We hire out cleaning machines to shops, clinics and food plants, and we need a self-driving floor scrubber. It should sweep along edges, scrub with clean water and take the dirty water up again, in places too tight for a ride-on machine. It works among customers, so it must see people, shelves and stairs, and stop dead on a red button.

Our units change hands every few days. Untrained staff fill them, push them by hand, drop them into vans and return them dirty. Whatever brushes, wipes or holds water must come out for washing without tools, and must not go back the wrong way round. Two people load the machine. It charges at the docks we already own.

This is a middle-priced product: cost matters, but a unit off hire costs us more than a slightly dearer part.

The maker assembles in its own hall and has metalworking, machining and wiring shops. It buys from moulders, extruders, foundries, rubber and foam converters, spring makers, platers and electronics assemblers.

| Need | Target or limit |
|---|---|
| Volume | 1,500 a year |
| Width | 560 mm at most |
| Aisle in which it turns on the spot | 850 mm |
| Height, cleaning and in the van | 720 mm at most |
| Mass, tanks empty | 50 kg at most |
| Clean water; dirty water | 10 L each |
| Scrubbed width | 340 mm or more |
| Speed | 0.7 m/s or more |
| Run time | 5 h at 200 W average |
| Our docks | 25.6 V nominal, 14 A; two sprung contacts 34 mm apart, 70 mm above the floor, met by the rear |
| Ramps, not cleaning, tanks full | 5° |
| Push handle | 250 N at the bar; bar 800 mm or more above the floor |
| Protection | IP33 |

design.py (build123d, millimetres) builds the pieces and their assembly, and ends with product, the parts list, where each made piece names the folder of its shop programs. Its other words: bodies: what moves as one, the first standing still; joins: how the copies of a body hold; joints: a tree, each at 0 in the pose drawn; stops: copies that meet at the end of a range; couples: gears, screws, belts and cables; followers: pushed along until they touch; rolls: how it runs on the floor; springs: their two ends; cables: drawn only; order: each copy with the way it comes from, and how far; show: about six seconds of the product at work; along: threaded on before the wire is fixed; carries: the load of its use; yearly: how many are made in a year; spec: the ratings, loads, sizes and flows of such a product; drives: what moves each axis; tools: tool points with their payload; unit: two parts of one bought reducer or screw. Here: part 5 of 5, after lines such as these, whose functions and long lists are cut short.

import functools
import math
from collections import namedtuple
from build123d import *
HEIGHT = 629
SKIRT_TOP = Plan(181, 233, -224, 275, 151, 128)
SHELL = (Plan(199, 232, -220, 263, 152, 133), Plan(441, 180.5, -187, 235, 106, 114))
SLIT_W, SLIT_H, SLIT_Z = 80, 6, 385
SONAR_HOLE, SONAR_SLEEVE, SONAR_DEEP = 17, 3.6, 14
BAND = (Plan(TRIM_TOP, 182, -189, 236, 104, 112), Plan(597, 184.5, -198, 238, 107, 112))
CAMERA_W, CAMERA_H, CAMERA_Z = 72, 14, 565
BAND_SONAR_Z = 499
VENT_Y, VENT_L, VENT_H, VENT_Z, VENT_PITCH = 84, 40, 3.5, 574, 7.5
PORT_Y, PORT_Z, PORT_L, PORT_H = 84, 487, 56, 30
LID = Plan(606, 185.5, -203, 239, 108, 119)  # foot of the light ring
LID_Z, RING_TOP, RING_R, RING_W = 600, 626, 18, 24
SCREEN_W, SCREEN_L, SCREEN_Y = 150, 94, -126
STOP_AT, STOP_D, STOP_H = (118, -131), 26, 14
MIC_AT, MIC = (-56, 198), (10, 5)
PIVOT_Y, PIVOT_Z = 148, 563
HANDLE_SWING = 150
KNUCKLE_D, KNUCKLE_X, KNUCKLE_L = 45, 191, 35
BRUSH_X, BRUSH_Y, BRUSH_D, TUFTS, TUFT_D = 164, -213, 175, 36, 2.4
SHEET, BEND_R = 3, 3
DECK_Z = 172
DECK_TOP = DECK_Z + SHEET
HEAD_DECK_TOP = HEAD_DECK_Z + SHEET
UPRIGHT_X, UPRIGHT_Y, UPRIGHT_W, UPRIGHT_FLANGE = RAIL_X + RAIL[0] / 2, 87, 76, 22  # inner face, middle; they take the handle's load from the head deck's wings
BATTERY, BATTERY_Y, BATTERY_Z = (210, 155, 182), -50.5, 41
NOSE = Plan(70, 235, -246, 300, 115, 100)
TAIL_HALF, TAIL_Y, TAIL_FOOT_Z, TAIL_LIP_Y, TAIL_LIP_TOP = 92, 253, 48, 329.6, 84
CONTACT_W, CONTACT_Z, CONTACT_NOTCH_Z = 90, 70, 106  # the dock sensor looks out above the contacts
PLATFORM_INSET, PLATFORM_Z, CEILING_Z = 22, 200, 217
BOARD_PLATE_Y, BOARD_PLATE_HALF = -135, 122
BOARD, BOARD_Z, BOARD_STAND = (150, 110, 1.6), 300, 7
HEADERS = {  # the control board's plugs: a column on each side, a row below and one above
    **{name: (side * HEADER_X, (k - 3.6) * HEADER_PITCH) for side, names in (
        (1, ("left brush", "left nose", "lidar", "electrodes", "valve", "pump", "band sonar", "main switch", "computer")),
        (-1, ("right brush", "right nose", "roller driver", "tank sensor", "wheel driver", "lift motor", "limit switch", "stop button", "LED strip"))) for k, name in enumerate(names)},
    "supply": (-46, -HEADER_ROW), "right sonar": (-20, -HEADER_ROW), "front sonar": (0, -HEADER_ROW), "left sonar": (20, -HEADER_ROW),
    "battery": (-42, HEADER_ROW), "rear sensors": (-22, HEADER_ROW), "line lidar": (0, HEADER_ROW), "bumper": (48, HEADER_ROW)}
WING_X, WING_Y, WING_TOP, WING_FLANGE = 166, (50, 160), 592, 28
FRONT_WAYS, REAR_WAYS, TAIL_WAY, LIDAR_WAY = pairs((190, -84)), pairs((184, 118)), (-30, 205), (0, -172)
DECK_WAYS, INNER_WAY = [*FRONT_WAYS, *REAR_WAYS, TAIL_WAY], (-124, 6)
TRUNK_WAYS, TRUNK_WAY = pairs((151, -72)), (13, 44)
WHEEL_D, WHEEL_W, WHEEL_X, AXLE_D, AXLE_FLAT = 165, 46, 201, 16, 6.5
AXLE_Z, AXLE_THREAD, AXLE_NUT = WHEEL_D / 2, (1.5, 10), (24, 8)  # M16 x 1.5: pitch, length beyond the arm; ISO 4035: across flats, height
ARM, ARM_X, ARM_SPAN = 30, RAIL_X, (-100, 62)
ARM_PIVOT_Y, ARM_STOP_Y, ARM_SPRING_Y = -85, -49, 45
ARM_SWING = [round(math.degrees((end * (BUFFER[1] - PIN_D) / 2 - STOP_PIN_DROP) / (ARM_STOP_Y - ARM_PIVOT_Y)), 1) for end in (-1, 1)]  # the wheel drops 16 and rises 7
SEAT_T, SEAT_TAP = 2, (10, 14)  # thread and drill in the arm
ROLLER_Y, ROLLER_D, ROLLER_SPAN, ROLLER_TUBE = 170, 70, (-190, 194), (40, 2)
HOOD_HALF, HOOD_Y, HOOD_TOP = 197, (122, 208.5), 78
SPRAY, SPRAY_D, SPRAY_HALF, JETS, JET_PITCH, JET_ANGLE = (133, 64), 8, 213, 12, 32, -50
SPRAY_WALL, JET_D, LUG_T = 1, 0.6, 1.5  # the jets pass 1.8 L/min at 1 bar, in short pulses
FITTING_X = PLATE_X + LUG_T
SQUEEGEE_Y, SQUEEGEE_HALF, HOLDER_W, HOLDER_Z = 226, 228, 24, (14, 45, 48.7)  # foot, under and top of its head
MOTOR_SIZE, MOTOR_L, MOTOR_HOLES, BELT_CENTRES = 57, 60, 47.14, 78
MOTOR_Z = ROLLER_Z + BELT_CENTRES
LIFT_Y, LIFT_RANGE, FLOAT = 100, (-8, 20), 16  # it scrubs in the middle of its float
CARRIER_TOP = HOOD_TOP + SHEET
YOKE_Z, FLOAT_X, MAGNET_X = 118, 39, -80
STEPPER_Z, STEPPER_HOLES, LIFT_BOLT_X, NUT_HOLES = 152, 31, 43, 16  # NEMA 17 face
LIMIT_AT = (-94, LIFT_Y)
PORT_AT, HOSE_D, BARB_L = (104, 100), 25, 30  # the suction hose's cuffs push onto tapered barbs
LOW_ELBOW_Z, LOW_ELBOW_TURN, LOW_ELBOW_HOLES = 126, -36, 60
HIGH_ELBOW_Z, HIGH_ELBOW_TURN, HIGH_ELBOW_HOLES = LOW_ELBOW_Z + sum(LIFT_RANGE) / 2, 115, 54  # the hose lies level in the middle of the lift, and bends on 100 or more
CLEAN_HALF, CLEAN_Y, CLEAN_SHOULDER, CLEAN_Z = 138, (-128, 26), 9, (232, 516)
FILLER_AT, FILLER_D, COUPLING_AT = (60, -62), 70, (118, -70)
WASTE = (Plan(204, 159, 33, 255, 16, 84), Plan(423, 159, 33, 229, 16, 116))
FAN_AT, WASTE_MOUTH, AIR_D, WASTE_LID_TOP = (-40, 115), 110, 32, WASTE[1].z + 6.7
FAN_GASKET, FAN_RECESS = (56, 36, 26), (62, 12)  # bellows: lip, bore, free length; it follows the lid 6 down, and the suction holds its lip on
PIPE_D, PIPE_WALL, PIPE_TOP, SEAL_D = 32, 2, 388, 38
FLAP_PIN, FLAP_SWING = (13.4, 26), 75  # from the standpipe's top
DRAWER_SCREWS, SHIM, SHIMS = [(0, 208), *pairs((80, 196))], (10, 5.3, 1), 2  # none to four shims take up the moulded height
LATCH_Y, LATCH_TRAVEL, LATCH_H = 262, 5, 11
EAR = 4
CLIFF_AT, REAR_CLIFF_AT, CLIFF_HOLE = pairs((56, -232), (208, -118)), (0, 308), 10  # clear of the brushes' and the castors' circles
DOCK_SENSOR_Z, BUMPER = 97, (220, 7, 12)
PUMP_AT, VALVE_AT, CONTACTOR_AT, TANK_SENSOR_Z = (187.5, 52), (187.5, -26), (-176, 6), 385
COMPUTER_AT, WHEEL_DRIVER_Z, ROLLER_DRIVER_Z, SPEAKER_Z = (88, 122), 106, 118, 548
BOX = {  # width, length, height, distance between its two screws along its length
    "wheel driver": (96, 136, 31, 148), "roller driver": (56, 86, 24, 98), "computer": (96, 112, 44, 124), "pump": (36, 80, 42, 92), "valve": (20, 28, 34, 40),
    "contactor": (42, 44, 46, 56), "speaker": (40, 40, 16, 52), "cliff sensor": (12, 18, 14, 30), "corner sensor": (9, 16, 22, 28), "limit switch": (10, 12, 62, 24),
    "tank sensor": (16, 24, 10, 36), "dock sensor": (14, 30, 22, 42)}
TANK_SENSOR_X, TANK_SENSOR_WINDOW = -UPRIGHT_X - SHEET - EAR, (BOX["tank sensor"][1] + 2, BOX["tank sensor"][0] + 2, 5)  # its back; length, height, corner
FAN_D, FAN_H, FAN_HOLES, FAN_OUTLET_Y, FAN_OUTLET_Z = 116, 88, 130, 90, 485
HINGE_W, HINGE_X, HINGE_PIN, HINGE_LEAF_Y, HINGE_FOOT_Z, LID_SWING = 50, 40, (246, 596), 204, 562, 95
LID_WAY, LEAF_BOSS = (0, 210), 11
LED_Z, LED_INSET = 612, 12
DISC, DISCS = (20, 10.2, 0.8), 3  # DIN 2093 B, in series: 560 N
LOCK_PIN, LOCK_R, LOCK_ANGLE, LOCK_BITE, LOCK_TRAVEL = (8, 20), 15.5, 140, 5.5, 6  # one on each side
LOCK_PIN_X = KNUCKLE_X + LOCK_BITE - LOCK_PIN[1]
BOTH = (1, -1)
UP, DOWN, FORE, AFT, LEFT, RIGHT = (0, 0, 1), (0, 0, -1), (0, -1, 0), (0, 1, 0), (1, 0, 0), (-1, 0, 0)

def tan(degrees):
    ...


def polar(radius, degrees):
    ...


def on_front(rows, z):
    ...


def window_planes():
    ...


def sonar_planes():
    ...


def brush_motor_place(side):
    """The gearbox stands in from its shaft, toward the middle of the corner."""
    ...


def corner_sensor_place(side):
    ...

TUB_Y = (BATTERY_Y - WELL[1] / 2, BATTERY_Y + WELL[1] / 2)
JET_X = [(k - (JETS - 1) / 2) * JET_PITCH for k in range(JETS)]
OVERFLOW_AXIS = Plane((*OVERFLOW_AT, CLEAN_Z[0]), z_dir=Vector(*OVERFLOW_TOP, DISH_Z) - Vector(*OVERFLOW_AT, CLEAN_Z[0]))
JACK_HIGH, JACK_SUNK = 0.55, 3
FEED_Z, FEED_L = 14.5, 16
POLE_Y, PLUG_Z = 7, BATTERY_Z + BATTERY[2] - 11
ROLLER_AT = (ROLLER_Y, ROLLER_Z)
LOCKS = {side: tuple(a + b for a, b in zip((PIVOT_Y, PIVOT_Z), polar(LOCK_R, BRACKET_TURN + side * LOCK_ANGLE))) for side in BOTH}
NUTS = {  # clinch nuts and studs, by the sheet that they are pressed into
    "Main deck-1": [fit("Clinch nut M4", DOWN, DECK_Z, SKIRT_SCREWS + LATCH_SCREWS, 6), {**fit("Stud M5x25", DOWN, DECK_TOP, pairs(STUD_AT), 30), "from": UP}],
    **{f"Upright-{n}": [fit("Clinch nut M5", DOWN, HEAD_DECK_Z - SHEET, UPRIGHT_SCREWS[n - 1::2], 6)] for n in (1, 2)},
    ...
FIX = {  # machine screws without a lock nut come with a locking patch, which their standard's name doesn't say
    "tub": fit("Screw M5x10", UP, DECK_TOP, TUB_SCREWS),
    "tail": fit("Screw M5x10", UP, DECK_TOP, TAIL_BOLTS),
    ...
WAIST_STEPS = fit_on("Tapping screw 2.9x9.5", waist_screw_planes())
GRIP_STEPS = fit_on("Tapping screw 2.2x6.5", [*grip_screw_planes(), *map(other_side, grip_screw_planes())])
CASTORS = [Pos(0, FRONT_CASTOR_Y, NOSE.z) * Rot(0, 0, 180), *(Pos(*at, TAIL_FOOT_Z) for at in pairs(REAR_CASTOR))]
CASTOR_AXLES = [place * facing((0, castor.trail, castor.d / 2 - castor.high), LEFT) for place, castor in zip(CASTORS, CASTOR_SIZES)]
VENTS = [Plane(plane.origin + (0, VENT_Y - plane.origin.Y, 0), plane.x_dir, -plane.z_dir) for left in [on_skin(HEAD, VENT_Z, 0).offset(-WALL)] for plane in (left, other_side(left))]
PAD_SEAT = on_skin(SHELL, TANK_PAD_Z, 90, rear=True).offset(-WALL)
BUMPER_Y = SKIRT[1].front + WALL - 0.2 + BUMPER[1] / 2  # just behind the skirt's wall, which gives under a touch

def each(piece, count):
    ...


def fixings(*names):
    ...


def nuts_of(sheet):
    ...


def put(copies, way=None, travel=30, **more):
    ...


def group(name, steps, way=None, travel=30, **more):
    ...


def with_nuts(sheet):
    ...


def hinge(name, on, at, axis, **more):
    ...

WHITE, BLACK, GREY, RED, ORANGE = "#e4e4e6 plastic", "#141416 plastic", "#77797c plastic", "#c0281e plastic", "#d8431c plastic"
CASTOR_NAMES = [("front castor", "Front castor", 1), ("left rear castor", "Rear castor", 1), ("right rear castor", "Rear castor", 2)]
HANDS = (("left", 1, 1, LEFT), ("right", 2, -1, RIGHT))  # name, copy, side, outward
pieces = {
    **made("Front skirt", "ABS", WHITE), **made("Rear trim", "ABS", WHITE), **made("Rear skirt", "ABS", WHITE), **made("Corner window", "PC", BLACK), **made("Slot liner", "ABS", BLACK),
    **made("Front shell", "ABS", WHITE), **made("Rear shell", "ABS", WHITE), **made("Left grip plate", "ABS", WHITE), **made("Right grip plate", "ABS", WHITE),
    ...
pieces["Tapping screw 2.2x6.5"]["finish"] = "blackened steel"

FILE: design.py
bodies = {
    "frame": ["Main deck-1"],
    **{f"{name} arm": [f"Wheel arm-{n}", f"Arm bush-{2 * n - 1}", f"Arm bush-{2 * n}", f"Arm buffer-{n}", f"Spring seat-{n}", f"Hub motor stator-{n}", f"Axle nut-{n}", *fixings(f"{name} axle", f"{name} seat")] for name, n, side, way in HANDS},
    **{f"{name} wheel": [f"Hub motor wheel-{n}"] for name, n, side, way in HANDS},
    **{f"{name} brush": [f"Brush motor shaft-{n}", f"Brush hub-{n}", f"Magnet-{n + 1}", f"Bristle ring-{n}", *fixings(f"{name} bristles")] for name, n, side, way in HANDS},
    **{name: [f"{piece} fork-{n}"] for name, piece, n in CASTOR_NAMES},
    **{f"{name} wheels": [f"{piece} wheels-{n}"] for name, piece, n in CASTOR_NAMES},
    "lift screw": ["Lift screw-1"],
    "lift": ["Yoke-1", "Lift nut-1", "Magnet-1", *fixings("lead nut")],
    "deck": ["Hood-1", "Drive plate-1", "Idle plate-1", "Carrier-1", "Bearing housing-1", "Bearing outer ring-1", "Bearing outer ring-2", "Bearing inner ring-3", "Lip seal-1", "Belt-1", "Roller motor-1", "Belt guard-1", "End cap-1", "Idle pin-1",
             "Ramp lip-1", "Spray lug-1", *each("Float sleeve", 2), *nuts_of("Drive plate-1"), *fixings("spray lug", "squeegee stop"),
             "Dust tray-1", "Spray bar-1", "Feed elbow-1", "Spray bar cap-1", "Squeegee holder-1", "Front blade-1", "Rear blade-1", "Squeegee elbow-1", "O-ring-1", *each("Blade strap", 2), *each("Squeegee plug", 2), *each("Ball bush", 2), *each("Float pin", 2),
             *nuts_of("Carrier-1"), *nuts_of("Idle plate-1"), *fixings("guard", "front strap", "rear strap", "low elbow", "drive plate", "idle plate", "carrier", "float nuts", "housing", "bushes", "roller motor", "end cap", "tray", "squeegee")],
    "roller": ["Drive shaft-1", "Bearing inner ring-1", "Bearing inner ring-2", "Bearing outer ring-3", "Spacer-1", "Roller pulley-1", "Roller tube-1", "Bristle sleeve-1", *each("Roller plug", 2), *fixings("pulleys")],
    "roller motor": ["Roller motor shaft-1", "Motor pulley-1", *fixings("motor pulley")],
    "handle": ["Handle tube-1", "Warning label-1", *each("Knuckle", 2), *each("Pivot bush", 2), *fixings("left socket", "right socket", "left button", "right button")],
    **{f"{name} {body}": [f"{piece}-{n}"] for name, n, side, way in HANDS for body, piece in (("button", "Lock button"), ("lock", "Lock pin"))},
    "lid": ["Lid tray-1", "Light ring-1", "Lid skin-1", "LED strip-1", "Screen-1", "Microphone-1", "Stop button body-1", "Stop button head-1", "Stop button nut-1", *each("Moving hinge leaf", 2), *fixings("lid", "leaves")],
    "drawer": ["Waste tank-1", "Waste lid-1", "Lid seal-1", "Strainer cup-1", "Float ball-1", "Pipe seal-1", "Standpipe-1", "Rear shell-1", "Left grip plate-1", "Right grip plate-1", *each("Rivet nut", 3), *each("Tapping screw 2.2x6.5", 8), *fixings("drawer"),
               "Air filter-1", "Inlet valve-1", "Drain spout-1", "Tank pad-1", *each("Shim", 3 * SHIMS)],
    "flap": ["Inlet flap-1"],
    "latch": ["Latch bolt-1"],
}

joins = [
    *([nut, sheet, "press"] for sheet in NUTS for nut in nuts_of(sheet)),
    *([f"{a}-{n}", f"{b}-{n}", how] for n in (1, 2) for a, b, how in (("Arm buffer", "Wheel arm", "press"), ("Pivot bush", "Knuckle", "press"))),
    *([f"Magnet-{n + 1}", f"{b}-{n}", how] for n in (1, 2) for b, how in (("Brush hub", "glue"), ("Brush motor shaft", "magnet"))),
    *([f"Arm bush-{n}", f"Wheel arm-{(n + 1) // 2}", "press"] for n in (1, 2, 3, 4)),
    *([f"{a}-{n}", b, how] for a, copies, b, how in (
        ("Rivet nut", (1, 2, 3), "Waste tank-1", "crimp"), ("Rivet nut", (4, 5), "Clean tank-1", "crimp"), ("Knuckle", (1, 2), "Handle tube-1", "glue"), ("Vent screen", (1, 2), "Head shell-1", "glue"),
        ("Corner window", (1, 2), "Front skirt-1", "glue"), ("Sonar holder", (1, 2, 3), "Front shell-1", "glue"), ("Roller plug", (1, 2), "Roller tube-1", "glue"),
        ("Squeegee plug", (1, 2), "Squeegee holder-1", "glue"), ("Bearing outer ring", (1, 2), "Bearing housing-1", "press"), ("Battery pad", (1, 2), "Battery tub-1", "glue")) for n in copies),
    *([f"Sonar pair-{n}", f"Sonar holder-{n}", "glue"] for n in (1, 2, 3)),
    ["Band sonar holder-1", "Black band-1", "glue"], ["Band sonar pair-1", "Band sonar holder-1", "glue"], ["Line lidar-1", "Front shell-1", "glue"], ["Screen-1", "Lid skin-1", "glue"], ["LED strip-1", "Lid tray-1", "glue"],
    ["Fan gasket-1", "Suction fan-1", "glue"], ["Inlet gasket-1", "Slot liner-1", "glue"], ["Exhaust gasket-1", "Suction fan-1", "glue"], ["Magnet-1", "Yoke-1", "glue"],
    ["Port cap-1", "Head shell-1", "press"], ["Cable bush-1", "Main deck-1", "press"], ["Cable bush-2", "Tail bracket-1", "press"], ["O-ring-1", "Hood-1", "press"],
    ["Lip seal-1", "Bearing housing-1", "press"], ["Bearing outer ring-3", "Roller plug-2", "glue"], ["Bristle sleeve-1", "Roller tube-1", "glue"], ["Idle pin-1", "End cap-1", "press"],
    ["Feed elbow-1", "Spray bar-1", "press"], ["Spray bar cap-1", "Spray bar-1", "press"],  # the fittings' toothed collets hold the tube
    ["Main switch-1", "Head deck-1", "press"], ["Battery plug-1", "Battery-1", "press"],  # both latch by clips of their own
    ["Tank valve-1", "Clean tank-1", "weld"], ["Filler cap-1", "Clean tank-1", "snap"],
    ["Overflow pipe-1", "Clean tank-1", "weld"], ["Drain spout-1", "Waste tank-1", "weld"], ["Spray lug-1", "Spray bar-1", "weld"], ["Air filter-1", "Strainer cup-1", "press"],
    ["Inlet valve-1", "Standpipe-1", "glue"], ["Tank pad-1", "Rear shell-1", "glue"], ["Bumper switch-1", "Nose plate-1", "glue"], ["Microphone-1", "Lid skin-1", "glue"], ["Warning label-1", "Handle tube-1", "glue"],
    ["Waste lid-1", "Waste tank-1", "snap"], ["Lid seal-1", "Waste lid-1", "press"], ["Strainer cup-1", "Waste lid-1", "weld"], ["Pipe seal-1", "Waste tank-1", "press"], ["Standpipe-1", "Pipe seal-1", "press"],
    ["Battery-1", "Battery tub-1", "rests"], ["Clean tank-1", "Head deck-1", "rests"],
]

BUTTONS_IN, BUTTONS_OUT = ({f"{hand[0]} button": travel for hand in HANDS} for travel in (LOCK_TRAVEL, 0))

joints = [
    *(hinge(f"{name} arm", "frame", (side * ARM_X, ARM_PIVOT_Y, AXLE_Z), LEFT, range=ARM_SWING) for name, n, side, way in HANDS),
    *(hinge(f"{name} wheel", f"{name} arm", (side * WHEEL_X, 0, AXLE_Z), LEFT) for name, n, side, way in HANDS),
    *(hinge(f"{name} brush", "frame", (side * BRUSH_X, BRUSH_Y, NOSE.z), (0, 0, -side)) for name, n, side, way in HANDS),
    *(hinge(name, "frame", place.position, UP) for (name, piece, n), place in zip(CASTOR_NAMES, CASTORS)),
    *(hinge(f"{name} wheels", name, place.position, LEFT) for (name, piece, n), place in zip(CASTOR_NAMES, CASTOR_AXLES)),
    {"name": "lift", "type": "slide", "on": "frame", "moves": "lift", "at": (0, LIFT_Y, YOKE_Z), "axis": UP, "range": LIFT_RANGE},  # at 0 bristles and blades just touch the floor; it scrubs at its lowest, where the floor holds the deck up against the float springs
    hinge("lift screw", "frame", (0, LIFT_Y, STEPPER_Z), UP),
    {"name": "float", "type": "slide", "on": "lift", "moves": "deck", "at": (0, LIFT_Y, YOKE_Z), "axis": UP, "range": [0, FLOAT]},
    hinge("roller", "deck", (0, *ROLLER_AT), RIGHT),
    hinge("roller motor", "deck", (-HOOD_HALF, ROLLER_Y, MOTOR_Z), RIGHT),
    hinge("handle", "frame", (0, PIVOT_Y, PIVOT_Z), RIGHT, range=[0, HANDLE_SWING], after=BUTTONS_IN, holds_by=["Lock pin-1", "Knuckle-1"]),  # locked at both ends; between them the disc springs' friction holds it
    *({"name": f"{name} button", "type": "slide", "on": "handle", "moves": f"{name} button", "at": (side * (KNUCKLE_X + KNUCKLE_L), PIVOT_Y, PIVOT_Z), "axis": (-side, 0, 0), "range": [0, LOCK_TRAVEL]} for name, n, side, way in HANDS),
    *({"name": f"{name} lock", "type": "slide", "on": "frame", "moves": f"{name} lock", "at": (side * LOCK_PIN_X, *LOCKS[side]), "axis": (-side, 0, 0), "range": [0, LOCK_TRAVEL]} for name, n, side, way in HANDS),
    hinge("lid", "frame", (0, *HINGE_PIN), RIGHT, range=[0, LID_SWING], holds_by=["Fixed hinge leaf-1", "Moving hinge leaf-1"]),
    {"name": "latch", "type": "slide", "on": "frame", "moves": "latch", "at": (0, LATCH_Y, SKIRT_TOP.z), "axis": DOWN, "range": [0, LATCH_TRAVEL], "holds_by": ["Latch case-1", "Latch bolt-1"]},  # the spring inside keeps it up
    {"name": "drawer", "type": "slide", "on": "frame", "moves": "drawer", "at": (0, FAN_AT[1], WASTE[0].z), "axis": AFT, "range": [0, 200], "comes_out": True, "after": {"latch": LATCH_TRAVEL}, "holds_by": ["Latch bolt-1", "Rear shell-1"]},
    hinge("flap", "drawer", (PORT_AT[0] + FLAP_PIN[0], PORT_AT[1], PIPE_TOP + FLAP_PIN[1]), FORE, range=[0, FLAP_SWING], holds_by="load"),  # the suction lifts it; its weight and the water in the tank shut it
]


def wheel_module(name, n, side, way):
    arm = [put(f"Wheel arm-{n}"), put(f"Arm bush-{2 * n - 1}", LEFT), put(f"Arm bush-{2 * n}", RIGHT), put(f"Arm buffer-{n}", way), put(f"Spring seat-{n}", UP), FIX[f"{name} seat"]]
    return [*with_nuts(f"Wheel hanger-{n}"), *group(f"{name} arm", arm, AFT, 80), put([f"Arm pin-{2 * n - 1}", f"Arm pin-{2 * n}"], way, 50), put([f"E-clip-{2 * n - 1}", f"E-clip-{2 * n}"], DOWN, 15),
            put([f"Hub motor stator-{n}", f"Hub motor wheel-{n}"], way, 45), put(f"Axle nut-{n}", (-side, 0, 0), 15), FIX[f"{name} axle"], put(f"Wheel spring-{n}", UP)]


squeegee = [put("Squeegee holder-1"), put(each("Squeegee plug", 2), DOWN, 40), put("Front blade-1", FORE), put("Blade strap-1", FORE), FIX["front strap"], put("Rear blade-1", AFT), put("Blade strap-2", AFT), FIX["rear strap"], FIX["squeegee stop"]]
drive_end = [put("Bearing housing-1"), *(put([f"Bearing inner ring-{n}", f"Bearing outer ring-{n}"], LEFT) for n in (1, 2)), put("Lip seal-1", LEFT), put("Drive shaft-1", LEFT, 55), *group("drive plate", with_nuts("Drive plate-1"), RIGHT, 40), FIX["housing"],
             put(["Roller motor-1", "Roller motor shaft-1"], LEFT, 35), FIX["roller motor"], put("Spacer-1", RIGHT), put(["Roller pulley-1", "Motor pulley-1"], RIGHT), FIX["pulleys"], FIX["motor pulley"],
             put("Belt-1", in_place="wound")]  # an endless belt, laid on while the motor is slack in its slots
roller = [put("Roller tube-1"), put("Roller plug-1", RIGHT, 50), put("Roller plug-2", LEFT), put(["Bearing inner ring-3", "Bearing outer ring-3"], LEFT), put("Bristle sleeve-1", LEFT, 390)]
yoke = [put("Yoke-1"), put("Magnet-1", UP)]
lift = [*with_nuts("Lift bracket-1"), put(["Lift motor-1", "Lift screw-1", "Lift nut-1"], UP, 60), FIX["stepper"]]
carriage = [*with_nuts("Carrier-1"), put(each("Ball bush", 2), UP), FIX["bushes"], put(each("Float sleeve", 2), UP), put(each("Float spring", 2), UP, 40), *group("yoke", yoke, UP), put(each("Float pin", 2), UP, 55), FIX["float nuts"],
            *group("lift", lift, UP), FIX["lead nut"], put(each("Guide rod", 2), UP, 70)]
brush_deck = [
    put("Hood-1"), put("Ramp lip-1", LEFT, 400), *group("carriage", carriage, UP), FIX["carrier"], *group("drive end", drive_end, RIGHT, 70), FIX["drive plate"], put("Belt guard-1", RIGHT), FIX["guard"],
    *group("idle plate", with_nuts("Idle plate-1"), LEFT), FIX["idle plate"], *group("spray bar", [put("Spray bar-1"), put("Spray lug-1", LEFT)], LEFT, 430), FIX["spray lug"], put("Feed elbow-1", LEFT), put("Spray bar cap-1", RIGHT),
    *group("roller", roller, LEFT, 400), *group("end cap", [put("End cap-1"), put("Idle pin-1", RIGHT, 40)], LEFT), FIX["end cap"],
    *group("squeegee", squeegee, LEFT, 460), FIX["squeegee"], put("O-ring-1", UP, 10), put("Squeegee elbow-1", UP), FIX["low elbow"], put("Dust tray-1", RIGHT, 410), FIX["tray"]]
nose = [put("Nose plate-1"), put(each("Short post", 4), UP), FIX["nose"], *(put([f"Brush motor-{n}", f"Brush motor shaft-{n}"], UP) for n in (1, 2)), FIX["brush motors"], put([*each("Corner sensor", 2), *each("Cliff sensor", 4), "Bumper switch-1"], UP), FIX["nose sensors"],
        put([f"Front castor {part}-1" for part in ("stem", "fork", "wheels")], DOWN), FIX["front castor"]]
tail = [*with_nuts("Tail bracket-1"), *(put([f"Rear castor {part}-{n}" for part in ("stem", "fork", "wheels")], DOWN) for n in (1, 2)), FIX["rear castors"], put("Dock sensor-1", AFT, 10), FIX["dock sensor"], put("Cliff sensor-5", UP), FIX["rear cliff sensor"],
        put("Cable bush-2", FORE, 10), put(["Contact block-1", *each("Charging contact", 2)], AFT), FIX["contacts"]]
tub = [*with_nuts("Battery tub-1"), put("Battery pad-1", AFT), put("Battery pad-2", FORE), put("Wheel driver-1", AFT), FIX["wheel driver"], put("Roller driver-1", FORE), FIX["roller driver"]]
head = [*with_nuts("Head deck-1"), put(each("Slot grommet", 2), UP, 10)]
head_shell = [put("Head shell-1"), *(put(f"Vent screen-{n}", plane.z_dir, 10) for n, plane in enumerate(VENTS, 1))]
clean_tank = [put("Clean tank-1"), put("Tank valve-1", DOWN), put("Overflow pipe-1", OVERFLOW_AXIS.z_dir, 280), put(["Rivet nut-4", "Rivet nut-5"], UP), put("Tank handle-1", UP), FIX["tank handle"], put("Filler cap-1", UP)]
front_shell = [put("Front shell-1"), put("Line lidar-1", -on_front(SHELL, SLIT_Z).z_dir), *(step for n, plane in enumerate(sonar_planes(), 1) for step in (put(f"Sonar holder-{n}", plane.z_dir), put(f"Sonar pair-{n}", -plane.z_dir)))]
band = [put("Black band-1"), put("Band sonar holder-1", on_front(BAND, BAND_SONAR_Z).z_dir), put("Band sonar pair-1", -on_front(BAND, BAND_SONAR_Z).z_dir)]
lid_top = [put("Lid skin-1"), put(["Screen-1", "Microphone-1"], DOWN), put(["Stop button body-1", "Stop button head-1"], UP), put("Stop button nut-1", DOWN)]
lid = [put("Lid tray-1"), put("LED strip-1", UP), put("Light ring-1", UP), *group("lid top", lid_top, UP), FIX["lid"], *(put([f"Fixed hinge leaf-{n}", f"Moving hinge leaf-{n}"], DOWN) for n in (1, 2)), FIX["leaves"]]
drawer = [put("Waste tank-1"), put(each("Rivet nut", 3), UP), put("Drain spout-1", LEFT), *group("standpipe", [put("Pipe seal-1"), put("Standpipe-1", UP), put(["Inlet valve-1", "Inlet flap-1"], UP)], DOWN, 220),
          *group("waste lid", [put("Waste lid-1"), put("Lid seal-1", DOWN, 90), put("Float ball-1", DOWN, 50), put("Strainer cup-1", DOWN), put("Air filter-1", DOWN, 95)], UP, 95),
          *(put(each("Shim", 3 * SHIMS)[3 * k:3 * k + 3], UP, 10) for k in range(SHIMS)),
          *group("rear shell", [put("Rear shell-1"), put("Tank pad-1", -PAD_SEAT.z_dir), put(["Left grip plate-1", "Right grip plate-1"], UP, 50), *GRIP_STEPS], UP, 240), FIX["drawer"]]

order = [
    *with_nuts("Main deck-1"), put(each("Grommet", len(DECK_WAYS)), UP, 10), put("Cable bush-1", DOWN, 10), put(each("Rail", 2), UP), FIX["rails"],
    *(step for name, n, side, way in HANDS for step in (*group(f"{name} upright", with_nuts(f"Upright-{n}"), way), FIX[f"{name} upright"])),
    put(["Spring seat-3", "Spring seat-4"], DOWN), FIX["upper seats"], put(each("Long post", 2), UP), FIX["long posts"], put("Lidar-1", UP), FIX["lidar"], put("Limit switch-1", DOWN), FIX["limit switch"], put("Tank elbow-1", DOWN, 35), FIX["high elbow"],
    *group("tub", tub, DOWN), FIX["tub"], *group("nose", nose, DOWN), FIX["short posts"],
    *(step for hand in HANDS for step in group(f"{hand[0]} wheel module", wheel_module(*hand), DOWN)), FIX["hangers"],
    *group("brush deck", brush_deck, DOWN, 100), FIX["lift bracket"], FIX["rods"], *group("tail", tail, path=[(0, 0, -5), (0, 90, 0)]), FIX["tail"], FIX["tail ears"],
    *group("skirt", [put("Front skirt-1"), *(put(f"Corner window-{n}", plane.z_dir) for n, plane in enumerate(window_planes(), 1))], UP, 410),
    put("Rear trim-1", UP), *group("liner", [put("Slot liner-1"), put("Valve seat-1", UP), put("Valve seat nut-1", DOWN)], UP, 270), FIX["skirt"], put(["Pump-1", "Solenoid valve-1", "Contactor-1", "Inlet gasket-1"], UP), FIX["liner units"],
    put(["Latch case-1", "Latch bolt-1"], UP), FIX["latch"], put("Tank sensor-1", RIGHT), FIX["tank sensor"],
    *group("board plate", [*with_nuts("Board plate-1"), put("Control board-1", FORE), FIX["board"]], UP, 230), FIX["ceiling"],
    *group("head deck", head, UP), FIX["head deck"], FIX["upright tops"], FIX["board plate"], put("Speaker-1", RIGHT), FIX["speaker"], put("Main switch-1", LEFT),
    *group("front shell", front_shell, FORE, 280), put("Waist ring-1", path=[(0, 0, 60), (0, 3.5, 0), (0, 0, 110)]), FIX["shell"],
    put("Suction fan-1", path=[(40, 0, 0), (0, 0, 170)]), put("Computer-1", UP, 170), FIX["head units"], put("Fan gasket-1", DOWN), put("Exhaust gasket-1", RIGHT, 10), *group("head shell", head_shell, UP, 170), *WAIST_STEPS,
    *(step for name, n, side, way in HANDS for step in (put(f"Handle bracket-{n}", way), FIX[f"{name} bracket"])), put("Port cap-1", LEFT),
    put("Depth camera-1", FORE), FIX["camera"], *group("band", band, FORE, 230), FIX["band"], put("Collar-1", UP), FIX["collar"],
    put("Battery-1", UP, 570), put("Battery plug-1", RIGHT, 13), *group("clean tank", clean_tank, UP, 400),
    *group("lid", lid, UP, 60), FIX["hinges"],
    *(step for name, n, side, way in HANDS for step in (put(f"Lock spring-{n}", way), put(f"Lock pin-{n}", way), put(f"Friction washer-{n}", way), *group(f"{name} knuckle", [put(f"Knuckle-{n}"), put(f"Pivot bush-{n}", way)], way),
                                                       *(put(f"Disc spring-{DISCS * (n - 1) + k + 1}", way) for k in range(DISCS)), put(f"Pivot screw-{n}", way, 55), put(f"Lock button-{n}", way, 35), FIX[f"{name} button"])),
    put("Handle tube-1", FORE, 40), FIX["left socket"], FIX["right socket"], put("Warning label-1", FORE), *group("drawer", drawer, AFT, 240, aside={"Latch bolt-1": (0, 0, -LATCH_TRAVEL)}),
    *(step for name, n, side, way in HANDS for step in group(f"{name} brush", [put(f"Brush hub-{n}"), put(f"Magnet-{n + 1}", DOWN, 35), put(f"Bristle ring-{n}", DOWN), FIX[f"{name} bristles"]], DOWN, 15)),
    put("Rear skirt-1", AFT, 200), FIX["rear skirt"],
]


def run(body, d, *corners):
    """Straight lengths on one body, joined by bends of a little over three diameters."""
    corners = [Vector(*corner) for corner in corners]
    ways = [(b - a).normalized() for a, b in zip(corners, corners[1:])]
    points = [(corners[0], ways[0])]
    for corner, before, after in zip(corners[1:], ways, ways[1:]):
        cut = 3.4 * d * tan(before.get_angle(after) / 2)
        points += [(corner - before * cut, before), (corner + after * cut, after)]
    return [[body, [round(v, 1) for v in point], [round(v, 3) for v in way]] for point, way in [*points, (corners[-1], ways[-1])]]


def cable(d, *corners, then=(), finish="black rubber"):
    return {"d": d, "finish": finish, "through": [*run("frame", d, *corners), *then]}


def plugged(name, y=-162):
    """Out of a plug on the control board, and so far forward."""
    x, z = HEADERS[name]
    return [(x, BOARD_PLATE_Y - BOARD_STAND - BOARD[2], BOARD_Z + z), (x, y, BOARD_Z + z)]


def aside(name, *points, y=-162):
    """From a plug round the edge of the board plate and the front post, then on at the same height."""
    x, z = HEADERS[name]
    return [*plugged(name, y), *((*p, BOARD_Z + z) for p in ((math.copysign(140, x), y), (math.copysign(175, x), -113), *points))]


def lane(way, k):
    """One of six places side by side in a way through deck and liner."""
    return tuple(a + b for a, b in zip(way, polar(9, 60 * k)))


def trunk(n, k):
    return TRUNK_WAYS[n][0], TRUNK_WAYS[n][1] + 12 * k


def end_of(unit, at, z, end, across=0):
    """The floor of a socket on a unit that stands at z."""
    w, l, h, pitch = BOX[unit]
    return at[0] + across, at[1] + end * (l / 2 - JACK_SUNK), z + JACK_HIGH * h


def top_of(unit, at, across=(0, 0)):
    return at[0] + across[0], at[1] + across[1], PLATFORM_Z + BOX[unit][2]


def behind(plane, deep):
    return [plane.offset(-deep - 12).origin, plane.offset(-deep).origin]


def nose_cables(name, n, side):
    brush, bus = (lane(FRONT_WAYS[n], k if side > 0 else 3 - k) for k in (5, 0))
    motor, corner = ((place * Pos(*p)).position for place, p in ((brush_motor_place(side), (0, -7, -57.5)), (corner_sensor_place(side), (0, 0, BOX["corner sensor"][2]))))
    front, flank = (Vector(*at, NOSE.z + SHEET + BOX["cliff sensor"][2]) for at in CLIFF_AT[n::2])
    return [cable(3.5, *aside(f"{name} brush", brush), (*brush, 150), (motor.X, motor.Y, 150), motor),
            cable(3, *aside(f"{name} nose", bus), (*bus, 120), (side * 195, -185, 120), corner + (0, 0, 18), corner),
            cable(2.5, corner + (-side * 4, -3, 0), corner + (-side * 4, -3, 12), (side * 157, -230, 105), front + (0, 0, 16), front),
            cable(2.5, corner + (side * 4, 4, 0), corner + (side * 4, 4, 11), (side * 212, -180, 105), flank + (0, 0, 16), flank)]


def inner(name, start, along, across, z, **more):
    """From the board along the clean tank's side, and down through the liner between rail and battery."""
    return [*aside(name, (-172, -90), (-146, -70), (-146, start), **more), (-146, start, 232), (across, along, 208), (across, along, z)]


def to_lid(name, k, x, *inside):
    up = trunk(1, k)
    high = 534 - 6 * k
    return cable(2.5, *aside(name, up), (*up, high), (up[0], 64, high), (-90, 190, high), then=run("lid", 2.5, (x, LID_WAY[1], LID_Z), (x, LID_WAY[1], 611), *inside))


DRIVER_Y = (TUB_Y[0] - SHEET - JACK_HIGH * BOX["roller driver"][2], TUB_Y[1] + SHEET + JACK_HIGH * BOX["wheel driver"][2])
ROLLER_END, WHEEL_END = (BOX[unit][1] / 2 - JACK_SUNK for unit in ("roller driver", "wheel driver"))
CONTACTOR_Z, COMPUTER_Z = PLATFORM_Z + JACK_HIGH * BOX["contactor"][2], HEAD_DECK_TOP + JACK_HIGH * BOX["computer"][2]
WATER_Z, TUBE = PLATFORM_Z + 13, "#3a8fe0 plastic"
BARBS = [(Vector(*at, z), Vector(*polar(1, turn))) for at, z, turn in (((0, SQUEEGEE_Y), LOW_ELBOW_Z, LOW_ELBOW_TURN), (PORT_AT, HIGH_ELBOW_Z, HIGH_ELBOW_TURN))]
FRONT_WAY, REAR_WAY = FRONT_WAYS[1], REAR_WAYS[1]

# Rails
#   25.6 V, 50 A   battery (fuse and protection inside) -> contactor's studs, a 6 mm2 lead a pole; the dock's contacts charge it by the same studs, through their own diode and 20 A fuse, a 4 mm2 lead a pole
#   25.6 V, 40 A   switched by the contactor, whose coil runs through the stop button and a switch on the control board:
#                  wheel driver (30 A peak, a 4 mm2 lead a pole), roller driver (10 A), suction fan (5 A), and the board's motor outputs (4 A)
#   25.6 V, 3 A    unswitched, fused and measured on the control board -> 12 V 2 A (computer, and by it screen, microphone, camera, speaker), 5 V 2 A (sensors, gate buffer), 3.3 V 0.2 A (controller)
# Loads and their cables
#   hub motors with encoders and brakes: wheel driver, 5 mm; its two brake outputs hold the brakes off, so that they close when the stop button, the main switch or the battery cuts its supply
#   roller motor with Hall sensors: roller driver, 5 mm; both drivers take orders by CAN, 3 mm
#   suction fan: its own driver, 5 mm from the contactor, with its speed signal by the supply loom
#   side brush motors (each with a resettable fuse and a shunt), pump, valve, LED strip: low-side switches on the board; lift motor: stepper driver on the board, 4 mm
#   lidar, line lidar, sonars, corner, cliff and dock sensors, bumper switch, limit switch, tank sensor, electrodes: inputs of the board
#   main switch: the battery's remote input, by way of the board and the battery's 4 mm signal lead, whose CAN pair reports charge, current and temperature; stop button: in the contactor's coil circuit
cables = [
    *(cable(5, (12 - BATTERY[0] / 2, y, PLUG_Z), (-BATTERY[0] / 2 - 26, y, PLUG_Z), (CONTACTOR_AT[0] + x, y, CONTACTOR_Z), end_of("contactor", CONTACTOR_AT, PLATFORM_Z, -1, x), finish=colour)
      for x, y, colour in ((11, BATTERY_Y + POLE_Y, RED), (2, BATTERY_Y - POLE_Y, "black rubber"))),
    cable(6, *plugged("supply", -168), (-80, -168, 253), (-104, -152, 253), (-150, -150, 253), (-177, -112, 253), (-163, -60, 270), (-163, CONTACTOR_AT[1] - 12, 270), top_of("contactor", CONTACTOR_AT, (13, -12))),
    cable(4, (12 - BATTERY[0] / 2, BATTERY_Y, PLUG_Z), (-146, BATTERY_Y, PLUG_Z), (-146, BATTERY_Y, 240), (-150, -80, 310), *aside("battery", (-160, -92))[::-1]),
    *(cable(4.5, end_of("contactor", CONTACTOR_AT, PLATFORM_Z, 1, x), (CONTACTOR_AT[0] + x, y, CONTACTOR_Z), (CONTACTOR_AT[0] + x, y, z + 36), (-118, DRIVER_Y[1], z), (-WHEEL_END, DRIVER_Y[1], z), finish=colour)
      for x, y, z, colour in ((-10, REAR_WAY[1], WHEEL_DRIVER_Z + 7, RED), (-4, REAR_WAY[1] - 6, WHEEL_DRIVER_Z + 1, "black rubber"))),
    *(cable(4.5, (CONTACTOR_AT[0] + BOX["contactor"][0] / 2, y, 222), (x, y, 222), (x, y, 190), (x, 60, 190), (TAIL_WAY[0] + apart, TAIL_WAY[1], 190), (TAIL_WAY[0] + apart, TAIL_WAY[1], 128), (TAIL_WAY[0] + apart, 275, 128),
            (TAIL_WAY[0] + apart, 278, CONTACT_Z + 4), (apart, 300 - apart, CONTACT_Z), (apart, TAIL_LIP_Y, CONTACT_Z), finish=colour)
      for x, y, apart, colour in ((INNER_WAY[0] + 8, INNER_WAY[1] - 1, 2.5, RED), (INNER_WAY[0] + 2, INNER_WAY[1] + 5, -2.5, "black rubber"))),
    cable(3, *inner("rear sensors", 18, INNER_WAY[1] + 6, INNER_WAY[0] - 6, 190, y=-168), (INNER_WAY[0] - 6, 62, 190), (*lane(TAIL_WAY, 3), 190), (*lane(TAIL_WAY, 3), 138), (lane(TAIL_WAY, 3)[0], 267, 138),
          (0, 267, 138), (0, 267, DOCK_SENSOR_Z + BOX["dock sensor"][0] / 2)),
    cable(2.5, (BOX["dock sensor"][1] / 2, 270, DOCK_SENSOR_Z), (32, 270, DOCK_SENSOR_Z), (32, REAR_CLIFF_AT[1], 62), (BOX["cliff sensor"][1] / 2, REAR_CLIFF_AT[1], 62)),
    cable(2.5, *aside("bumper", lane(FRONT_WAYS[0], 4)), (*lane(FRONT_WAYS[0], 4), 140), (168, -160, 140), (100, -205, 140), (100, -205, NOSE.z + 9), (100, BUMPER_Y + BUMPER[1] / 2, NOSE.z + 9)),
    cable(5, end_of("contactor", CONTACTOR_AT, PLATFORM_Z, -1, -11), (*lane(FRONT_WAY, 5), CONTACTOR_Z), (*lane(FRONT_WAY, 5), 104), (-185, -128, 104), (-123, -128, 104), (-111, DRIVER_Y[0], ROLLER_DRIVER_Z - 14), (-ROLLER_END, DRIVER_Y[0], ROLLER_DRIVER_Z - 14), finish=RED),
    cable(5, top_of("contactor", CONTACTOR_AT, (-12, 0)), (CONTACTOR_AT[0] - 12, CONTACTOR_AT[1], 345), (*trunk(1, 1), 400), (*trunk(1, 1), 456), (trunk(1, 1)[0], FAN_AT[1], 456), (FAN_AT[0] - FAN_D / 2, FAN_AT[1], 456), finish=RED),
    cable(3, *aside("roller driver", lane(FRONT_WAY, 0)), (*lane(FRONT_WAY, 0), 135), (-180, -126, 135), (-122, -126, 122), (-111, DRIVER_Y[0], ROLLER_DRIVER_Z), (-ROLLER_END, DRIVER_Y[0], ROLLER_DRIVER_Z)),
    cable(3, *aside("wheel driver", lane(REAR_WAY, 3)), (*lane(REAR_WAY, 3), 150), (-186, 92, 150), (-130, DRIVER_Y[1], WHEEL_DRIVER_Z + 22), (-WHEEL_END, DRIVER_Y[1], WHEEL_DRIVER_Z + 22)),
    *(cable(5, (side * WHEEL_END, DRIVER_Y[1], AXLE_Z), (side * 110, DRIVER_Y[1], AXLE_Z), (side * 110, 22, AXLE_Z), then=run(f"{name} arm", 5, (side * (ARM_X - ARM / 2 - AXLE_THREAD[1]), 0, AXLE_Z), (side * (ARM_X + ARM / 2 - 10), 0, AXLE_Z))) for name, n, side, way in HANDS),
    cable(5, (-ROLLER_END, DRIVER_Y[0], ROLLER_DRIVER_Z + 14), (-75, DRIVER_Y[0], ROLLER_DRIVER_Z + 14), (-120, -140, 150), (-120, 100, 150), then=[["deck", (MOTOR_L - HOOD_HALF, ROLLER_Y, MOTOR_Z), RIGHT]]),
    cable(4, *inner("lift motor", -6, INNER_WAY[1] - 8, INNER_WAY[0] - 3, 182), (INNER_WAY[0] - 3, LIFT_Y + 12, 182), (-21.2, LIFT_Y + 12, 182)),
    cable(3, *aside("limit switch", lane(REAR_WAY, 1)), (*lane(REAR_WAY, 1), 162), (-135, LIFT_Y, 162), (LIMIT_AT[0] - BOX["limit switch"][0] / 2, LIFT_Y, 162)),
    cable(3, *aside("tank sensor", (TANK_SENSOR_X + EAR / 2, UPRIGHT_Y)), (TANK_SENSOR_X + EAR / 2, UPRIGHT_Y, TANK_SENSOR_Z - BOX["tank sensor"][0] / 2)),
    *(lead for name, n, side, way in HANDS for lead in nose_cables(name, n - 1, side)),
    cable(4, *aside("lidar", lane(FRONT_WAYS[0], 3)), (*lane(FRONT_WAYS[0], 3), 157), (172, -168, 157), (*LIDAR_WAY, 157), (*LIDAR_WAY, DECK_TOP)),
    cable(2.5, *aside("electrodes", (150, -84)), (150, -84, 222), (COUPLING_AT[0] + 9, COUPLING_AT[1] - 4, 222)),
    cable(3, *aside("valve", VALVE_AT), top_of("valve", VALVE_AT, (0, 0))),
    cable(3, *aside("pump", PUMP_AT), top_of("pump", PUMP_AT)),
    cable(3, *plugged("front sonar", -165), *behind(sonar_planes()[0], SONAR_DEEP)),
    *(cable(3, *plugged(f"{name} sonar", -180), (side * 100, -180, 253), (side * 124, -162, 250), *behind(sonar_planes()[n], SONAR_DEEP)) for name, n, side, way in HANDS),
    cable(3, *plugged("line lidar", -158), (0, -158, SLIT_Z + 3), (0, -177, SLIT_Z + 3)),
    cable(3, *aside("band sonar", trunk(0, -1)), (*trunk(0, -1), 484), (163, -112, 499), (140, -150, 499), (100, -173, 499), (9, -183, BAND_SONAR_Z)),
    cable(3, *aside("main switch", trunk(0, 0)), (*trunk(0, 0), PORT_Z + 8), (151, 52, PORT_Z + 8), (132, 64, PORT_Z + 4), (132, PORT_Y, PORT_Z), (WING_X - 17, PORT_Y, PORT_Z)),
    cable(4.5, *aside("computer", (174, -76), trunk(0, 1)), (*trunk(0, 1), COMPUTER_Z), (151, 51, COMPUTER_Z), (COMPUTER_AT[0] + 22, 51, COMPUTER_Z), end_of("computer", COMPUTER_AT, HEAD_DECK_TOP, -1, 22)),
    cable(4, end_of("computer", COMPUTER_AT, HEAD_DECK_TOP, -1), (COMPUTER_AT[0], 53, COMPUTER_Z), (COMPUTER_AT[0], 53, 508), (154, 53, 508), (154, -100, 545), (138, -150, CAMERA_Z), (95, -174, CAMERA_Z), (42, -176, CAMERA_Z)),
    cable(2.5, end_of("computer", COMPUTER_AT, HEAD_DECK_TOP, -1, -22), (COMPUTER_AT[0] - 22, 56, COMPUTER_Z), (COMPUTER_AT[0] - 22, 56, SPEAKER_Z), (120, VENT_Y, SPEAKER_Z), (WING_X - SHEET - BOX["speaker"][2], VENT_Y, SPEAKER_Z)),
    cable(4, end_of("computer", COMPUTER_AT, HEAD_DECK_TOP, 1, -16), (COMPUTER_AT[0] - 16, 200, COMPUTER_Z), (COMPUTER_AT[0] - 16, 200, 530),
          then=run("lid", 4, (4, LID_WAY[1], LID_Z), (4, LID_WAY[1], 615), (14, 60, 615), (14, SCREEN_Y + SCREEN_L / 2 + 4.5, 621))),
    to_lid("stop button", -1, -5, (-5, 170, 623), (70, 60, 623), (STOP_AT[0], -70, 608), (STOP_AT[0], STOP_AT[1] + 7, 611)),
    to_lid("LED strip", 0, -1, (-1, LID.rear - LED_INSET, 611)),
    {"d": 2.5, "finish": "black rubber", "through": run("lid", 2.5, (MIC_AT[0], MIC_AT[1] - MIC[0] / 2, RING_TOP - 3), (MIC_AT[0], SCREEN_Y + SCREEN_L / 2 + 4.5, RING_TOP - 3))},
    # water: tank valve -> solenoid valve -> pump -> spray bar; squeegee -> standpipe of the waste tank
    cable(6, (COUPLING_AT[0] + 16, COUPLING_AT[1], PLATFORM_Z + 9), (VALVE_AT[0], COUPLING_AT[1], WATER_Z), (VALVE_AT[0], VALVE_AT[1] - BOX["valve"][1] / 2, WATER_Z), finish=TUBE),
    cable(6, (VALVE_AT[0], VALVE_AT[1] + BOX["valve"][1] / 2, WATER_Z), (PUMP_AT[0], PUMP_AT[1] - BOX["pump"][1] / 2, WATER_Z), finish=TUBE),

    cable(6, (PUMP_AT[0], PUMP_AT[1] + BOX["pump"][1] / 2, WATER_Z + 8), (*REAR_WAYS[0], WATER_Z + 8), (*REAR_WAYS[0], DECK_Z), then=[["deck", (FITTING_X + FEED_Z, SPRAY[0], SPRAY[1] + FEED_L), DOWN]], finish=TUBE),
    {"d": HOSE_D + 3, "finish": "black rubber", "through": [[body, tuple(at + way * BARB_L), tuple(way * sense)] for body, (at, way), sense in zip(("deck", "frame"), BARBS, BOTH)]},
]

product = {
    "name": "Commercial floor scrubber robot",
    "yearly": 1500,
    "pieces": pieces,
    "bodies": bodies,
    "joins": joins,
    "joints": joints,
    "stops": [
        *({"joint": f"{name} arm", "at": end, "between": [f"Arm buffer-{n}", f"Arm pin-{2 * n}"]} for name, n, side, way in HANDS for end in ARM_SWING),
        {"joint": "lift", "at": LIFT_RANGE[1], "between": ["Ball bush-1", "Guide rod-1"]}, {"joint": "float", "at": 0, "between": ["Float pin-1", "Yoke-1"]}, {"joint": "float", "at": FLOAT, "between": ["Float sleeve-1", "Yoke-1"]},
        *({"joint": "handle", "at": end, "between": ["Knuckle-1", "Handle bracket-1"]} for end in (0, HANDLE_SWING)),
        *({"joint": f"{name} button", "at": end, "between": [f"Lock button-{n}", *fixings(f"{name} button")]} for name, n, side, way in HANDS for end in (0, LOCK_TRAVEL)),
        *({"joint": "latch", "at": end, "between": ["Latch bolt-1", "Latch case-1"]} for end in (0, LATCH_TRAVEL)), {"joint": "flap", "at": 0, "between": ["Inlet flap-1", "Inlet valve-1"]},
        {"joint": "lid", "at": 0, "between": ["Lid tray-1", "Collar-1"]}, {"joint": "lid", "at": LID_SWING, "between": ["Moving hinge leaf-1", "Fixed hinge leaf-1"]},
    ],
    "couples": [
        {"follows": "roller motor", "drive": "roller", "between": ["Motor pulley-1", "Roller pulley-1"], "belt": "Belt-1"},
        {"follows": "lift screw", "drive": "lift", "ratio": -180, "between": ["Lift screw-1", "Lift nut-1"], "unit": True},
    ],
    "followers": [{"joint": f"{name} lock", "between": [f"Lock pin-{n}", f"Lock button-{n}", f"Knuckle-{n}"], "toward": -1} for name, n, side, way in HANDS],
    "drives": [
        *({"joint": f"{name} wheel", "by": [f"Hub motor stator-{n}", f"Hub motor wheel-{n}"], "rated": 4, "peak": 12, "speed": 560, "brake": True} for name, n, side, way in HANDS),
        *({"joint": f"{name} brush", "by": [f"Brush motor-{n}", f"Brush motor shaft-{n}"], "rated": 0.35, "peak": 1.2, "speed": 600} for name, n, side, way in HANDS),
        {"joint": "roller", "by": ["Roller motor-1", "Roller motor shaft-1"], "rated": 0.9, "peak": 2.2, "speed": 6000},
        {"joint": "lift", "by": ["Lift motor-1", "Lift screw-1"], "rated": 200, "peak": 280, "speed": 8},
    ],
    "tools": [{"on": "Clean tank-1", "at": (0, sum(CLEAN_Y) / 2, sum(CLEAN_Z) / 2), "payload_kg": 10}],
    "springs": [
        *({"copy": f"Wheel spring-{n}", "from": ["frame", (side * ARM_X, ARM_SPRING_Y, DECK_Z - SEAT_T)], "to": [f"{name} arm", (side * ARM_X, ARM_SPRING_Y, AXLE_Z + ARM / 2 + SEAT_T)]} for name, n, side, way in HANDS),
        *({"copy": f"Float spring-{n}", "from": ["lift", (side * FLOAT_X, LIFT_Y, YOKE_Z)], "to": ["deck", (side * FLOAT_X, LIFT_Y, CARRIER_TOP)]} for name, n, side, way in HANDS),
        *({"copy": f"Lock spring-{n}", "from": ["frame", (side * WING_X, *LOCKS[side])], "to": [f"{name} lock", (side * LOCK_PIN_X, *LOCKS[side])]} for name, n, side, way in HANDS),
    ],
    "rolls": {"along": FORE, "wheels": [*([f"{name} wheel", f"Hub motor wheel-{n}"] for name, n, side, way in HANDS), *([f"{name} wheels", f"{piece} wheels-{n}"] for name, piece, n in CASTOR_NAMES)]},
    "cables": cables,
    "order": order,
    "carries": [{"on": ["Clean tank-1"], "newtons": 100}, {"on": ["Waste tank-1"], "newtons": 100}],
    "show": [
        {"move": {"lift": LIFT_RANGE[1]}, "seconds": 0.6}, {"light": True, "seconds": 0.3}, {"move": {"lift": 0}, "seconds": 0.5}, {"move": {"lift": LIFT_RANGE[0], "float": -LIFT_RANGE[0], "flap": FLAP_SWING}, "seconds": 0.3},
        {"move": {"roll": 600, "left brush": 1440, "right brush": 1440, "roller": 3600}, "seconds": 2.6, "steady": True},
        {"move": {"lift": LIFT_RANGE[1], "float": 0, "flap": 0, **BUTTONS_IN}, "seconds": 0.5}, {"move": {"handle": HANDLE_SWING, "latch": LATCH_TRAVEL}, "seconds": 0.9}, {"move": {**BUTTONS_OUT, "lid": 80, "drawer": 120}, "seconds": 1},
        {"move": {**BUTTONS_IN, "lid": 0, "drawer": 0}, "seconds": 0.8}, {"move": {"handle": 0, "latch": 0}, "seconds": 0.8}, {"move": {**BUTTONS_OUT, "lift": 0}, "seconds": 0.3},
    ],
    "spec": {"grams": 40000, "size": [503, None, HEIGHT + STOP_H], "volts": 25.6, "watts": 200, "run_hours": 5, "ip": 33, "loads": [{"joint": "handle", "newtons": 250}], "flows": [
        {"of": "water", "bar": 1, "in": (FITTING_X + FEED_Z, SPRAY[0], SPRAY[1] + FEED_L - 2), "out": tuple(Vector(JET_X[0], *SPRAY) + Vector(0, *polar((SPRAY_D - SPRAY_WALL) / 2, JET_ANGLE))), "bore": JET_D},
        {"of": "air", "bar": 0.12, "in": tuple(BARBS[1][0] + BARBS[1][1] * (BARB_L - 2)), "out": (*FAN_AT, HEAD_DECK_TOP + FAN_RECESS[1] + 4), "open": {"flap": FLAP_SWING}, "bore": 20}]},  # 0.12 bar of suction, not of pressure
}
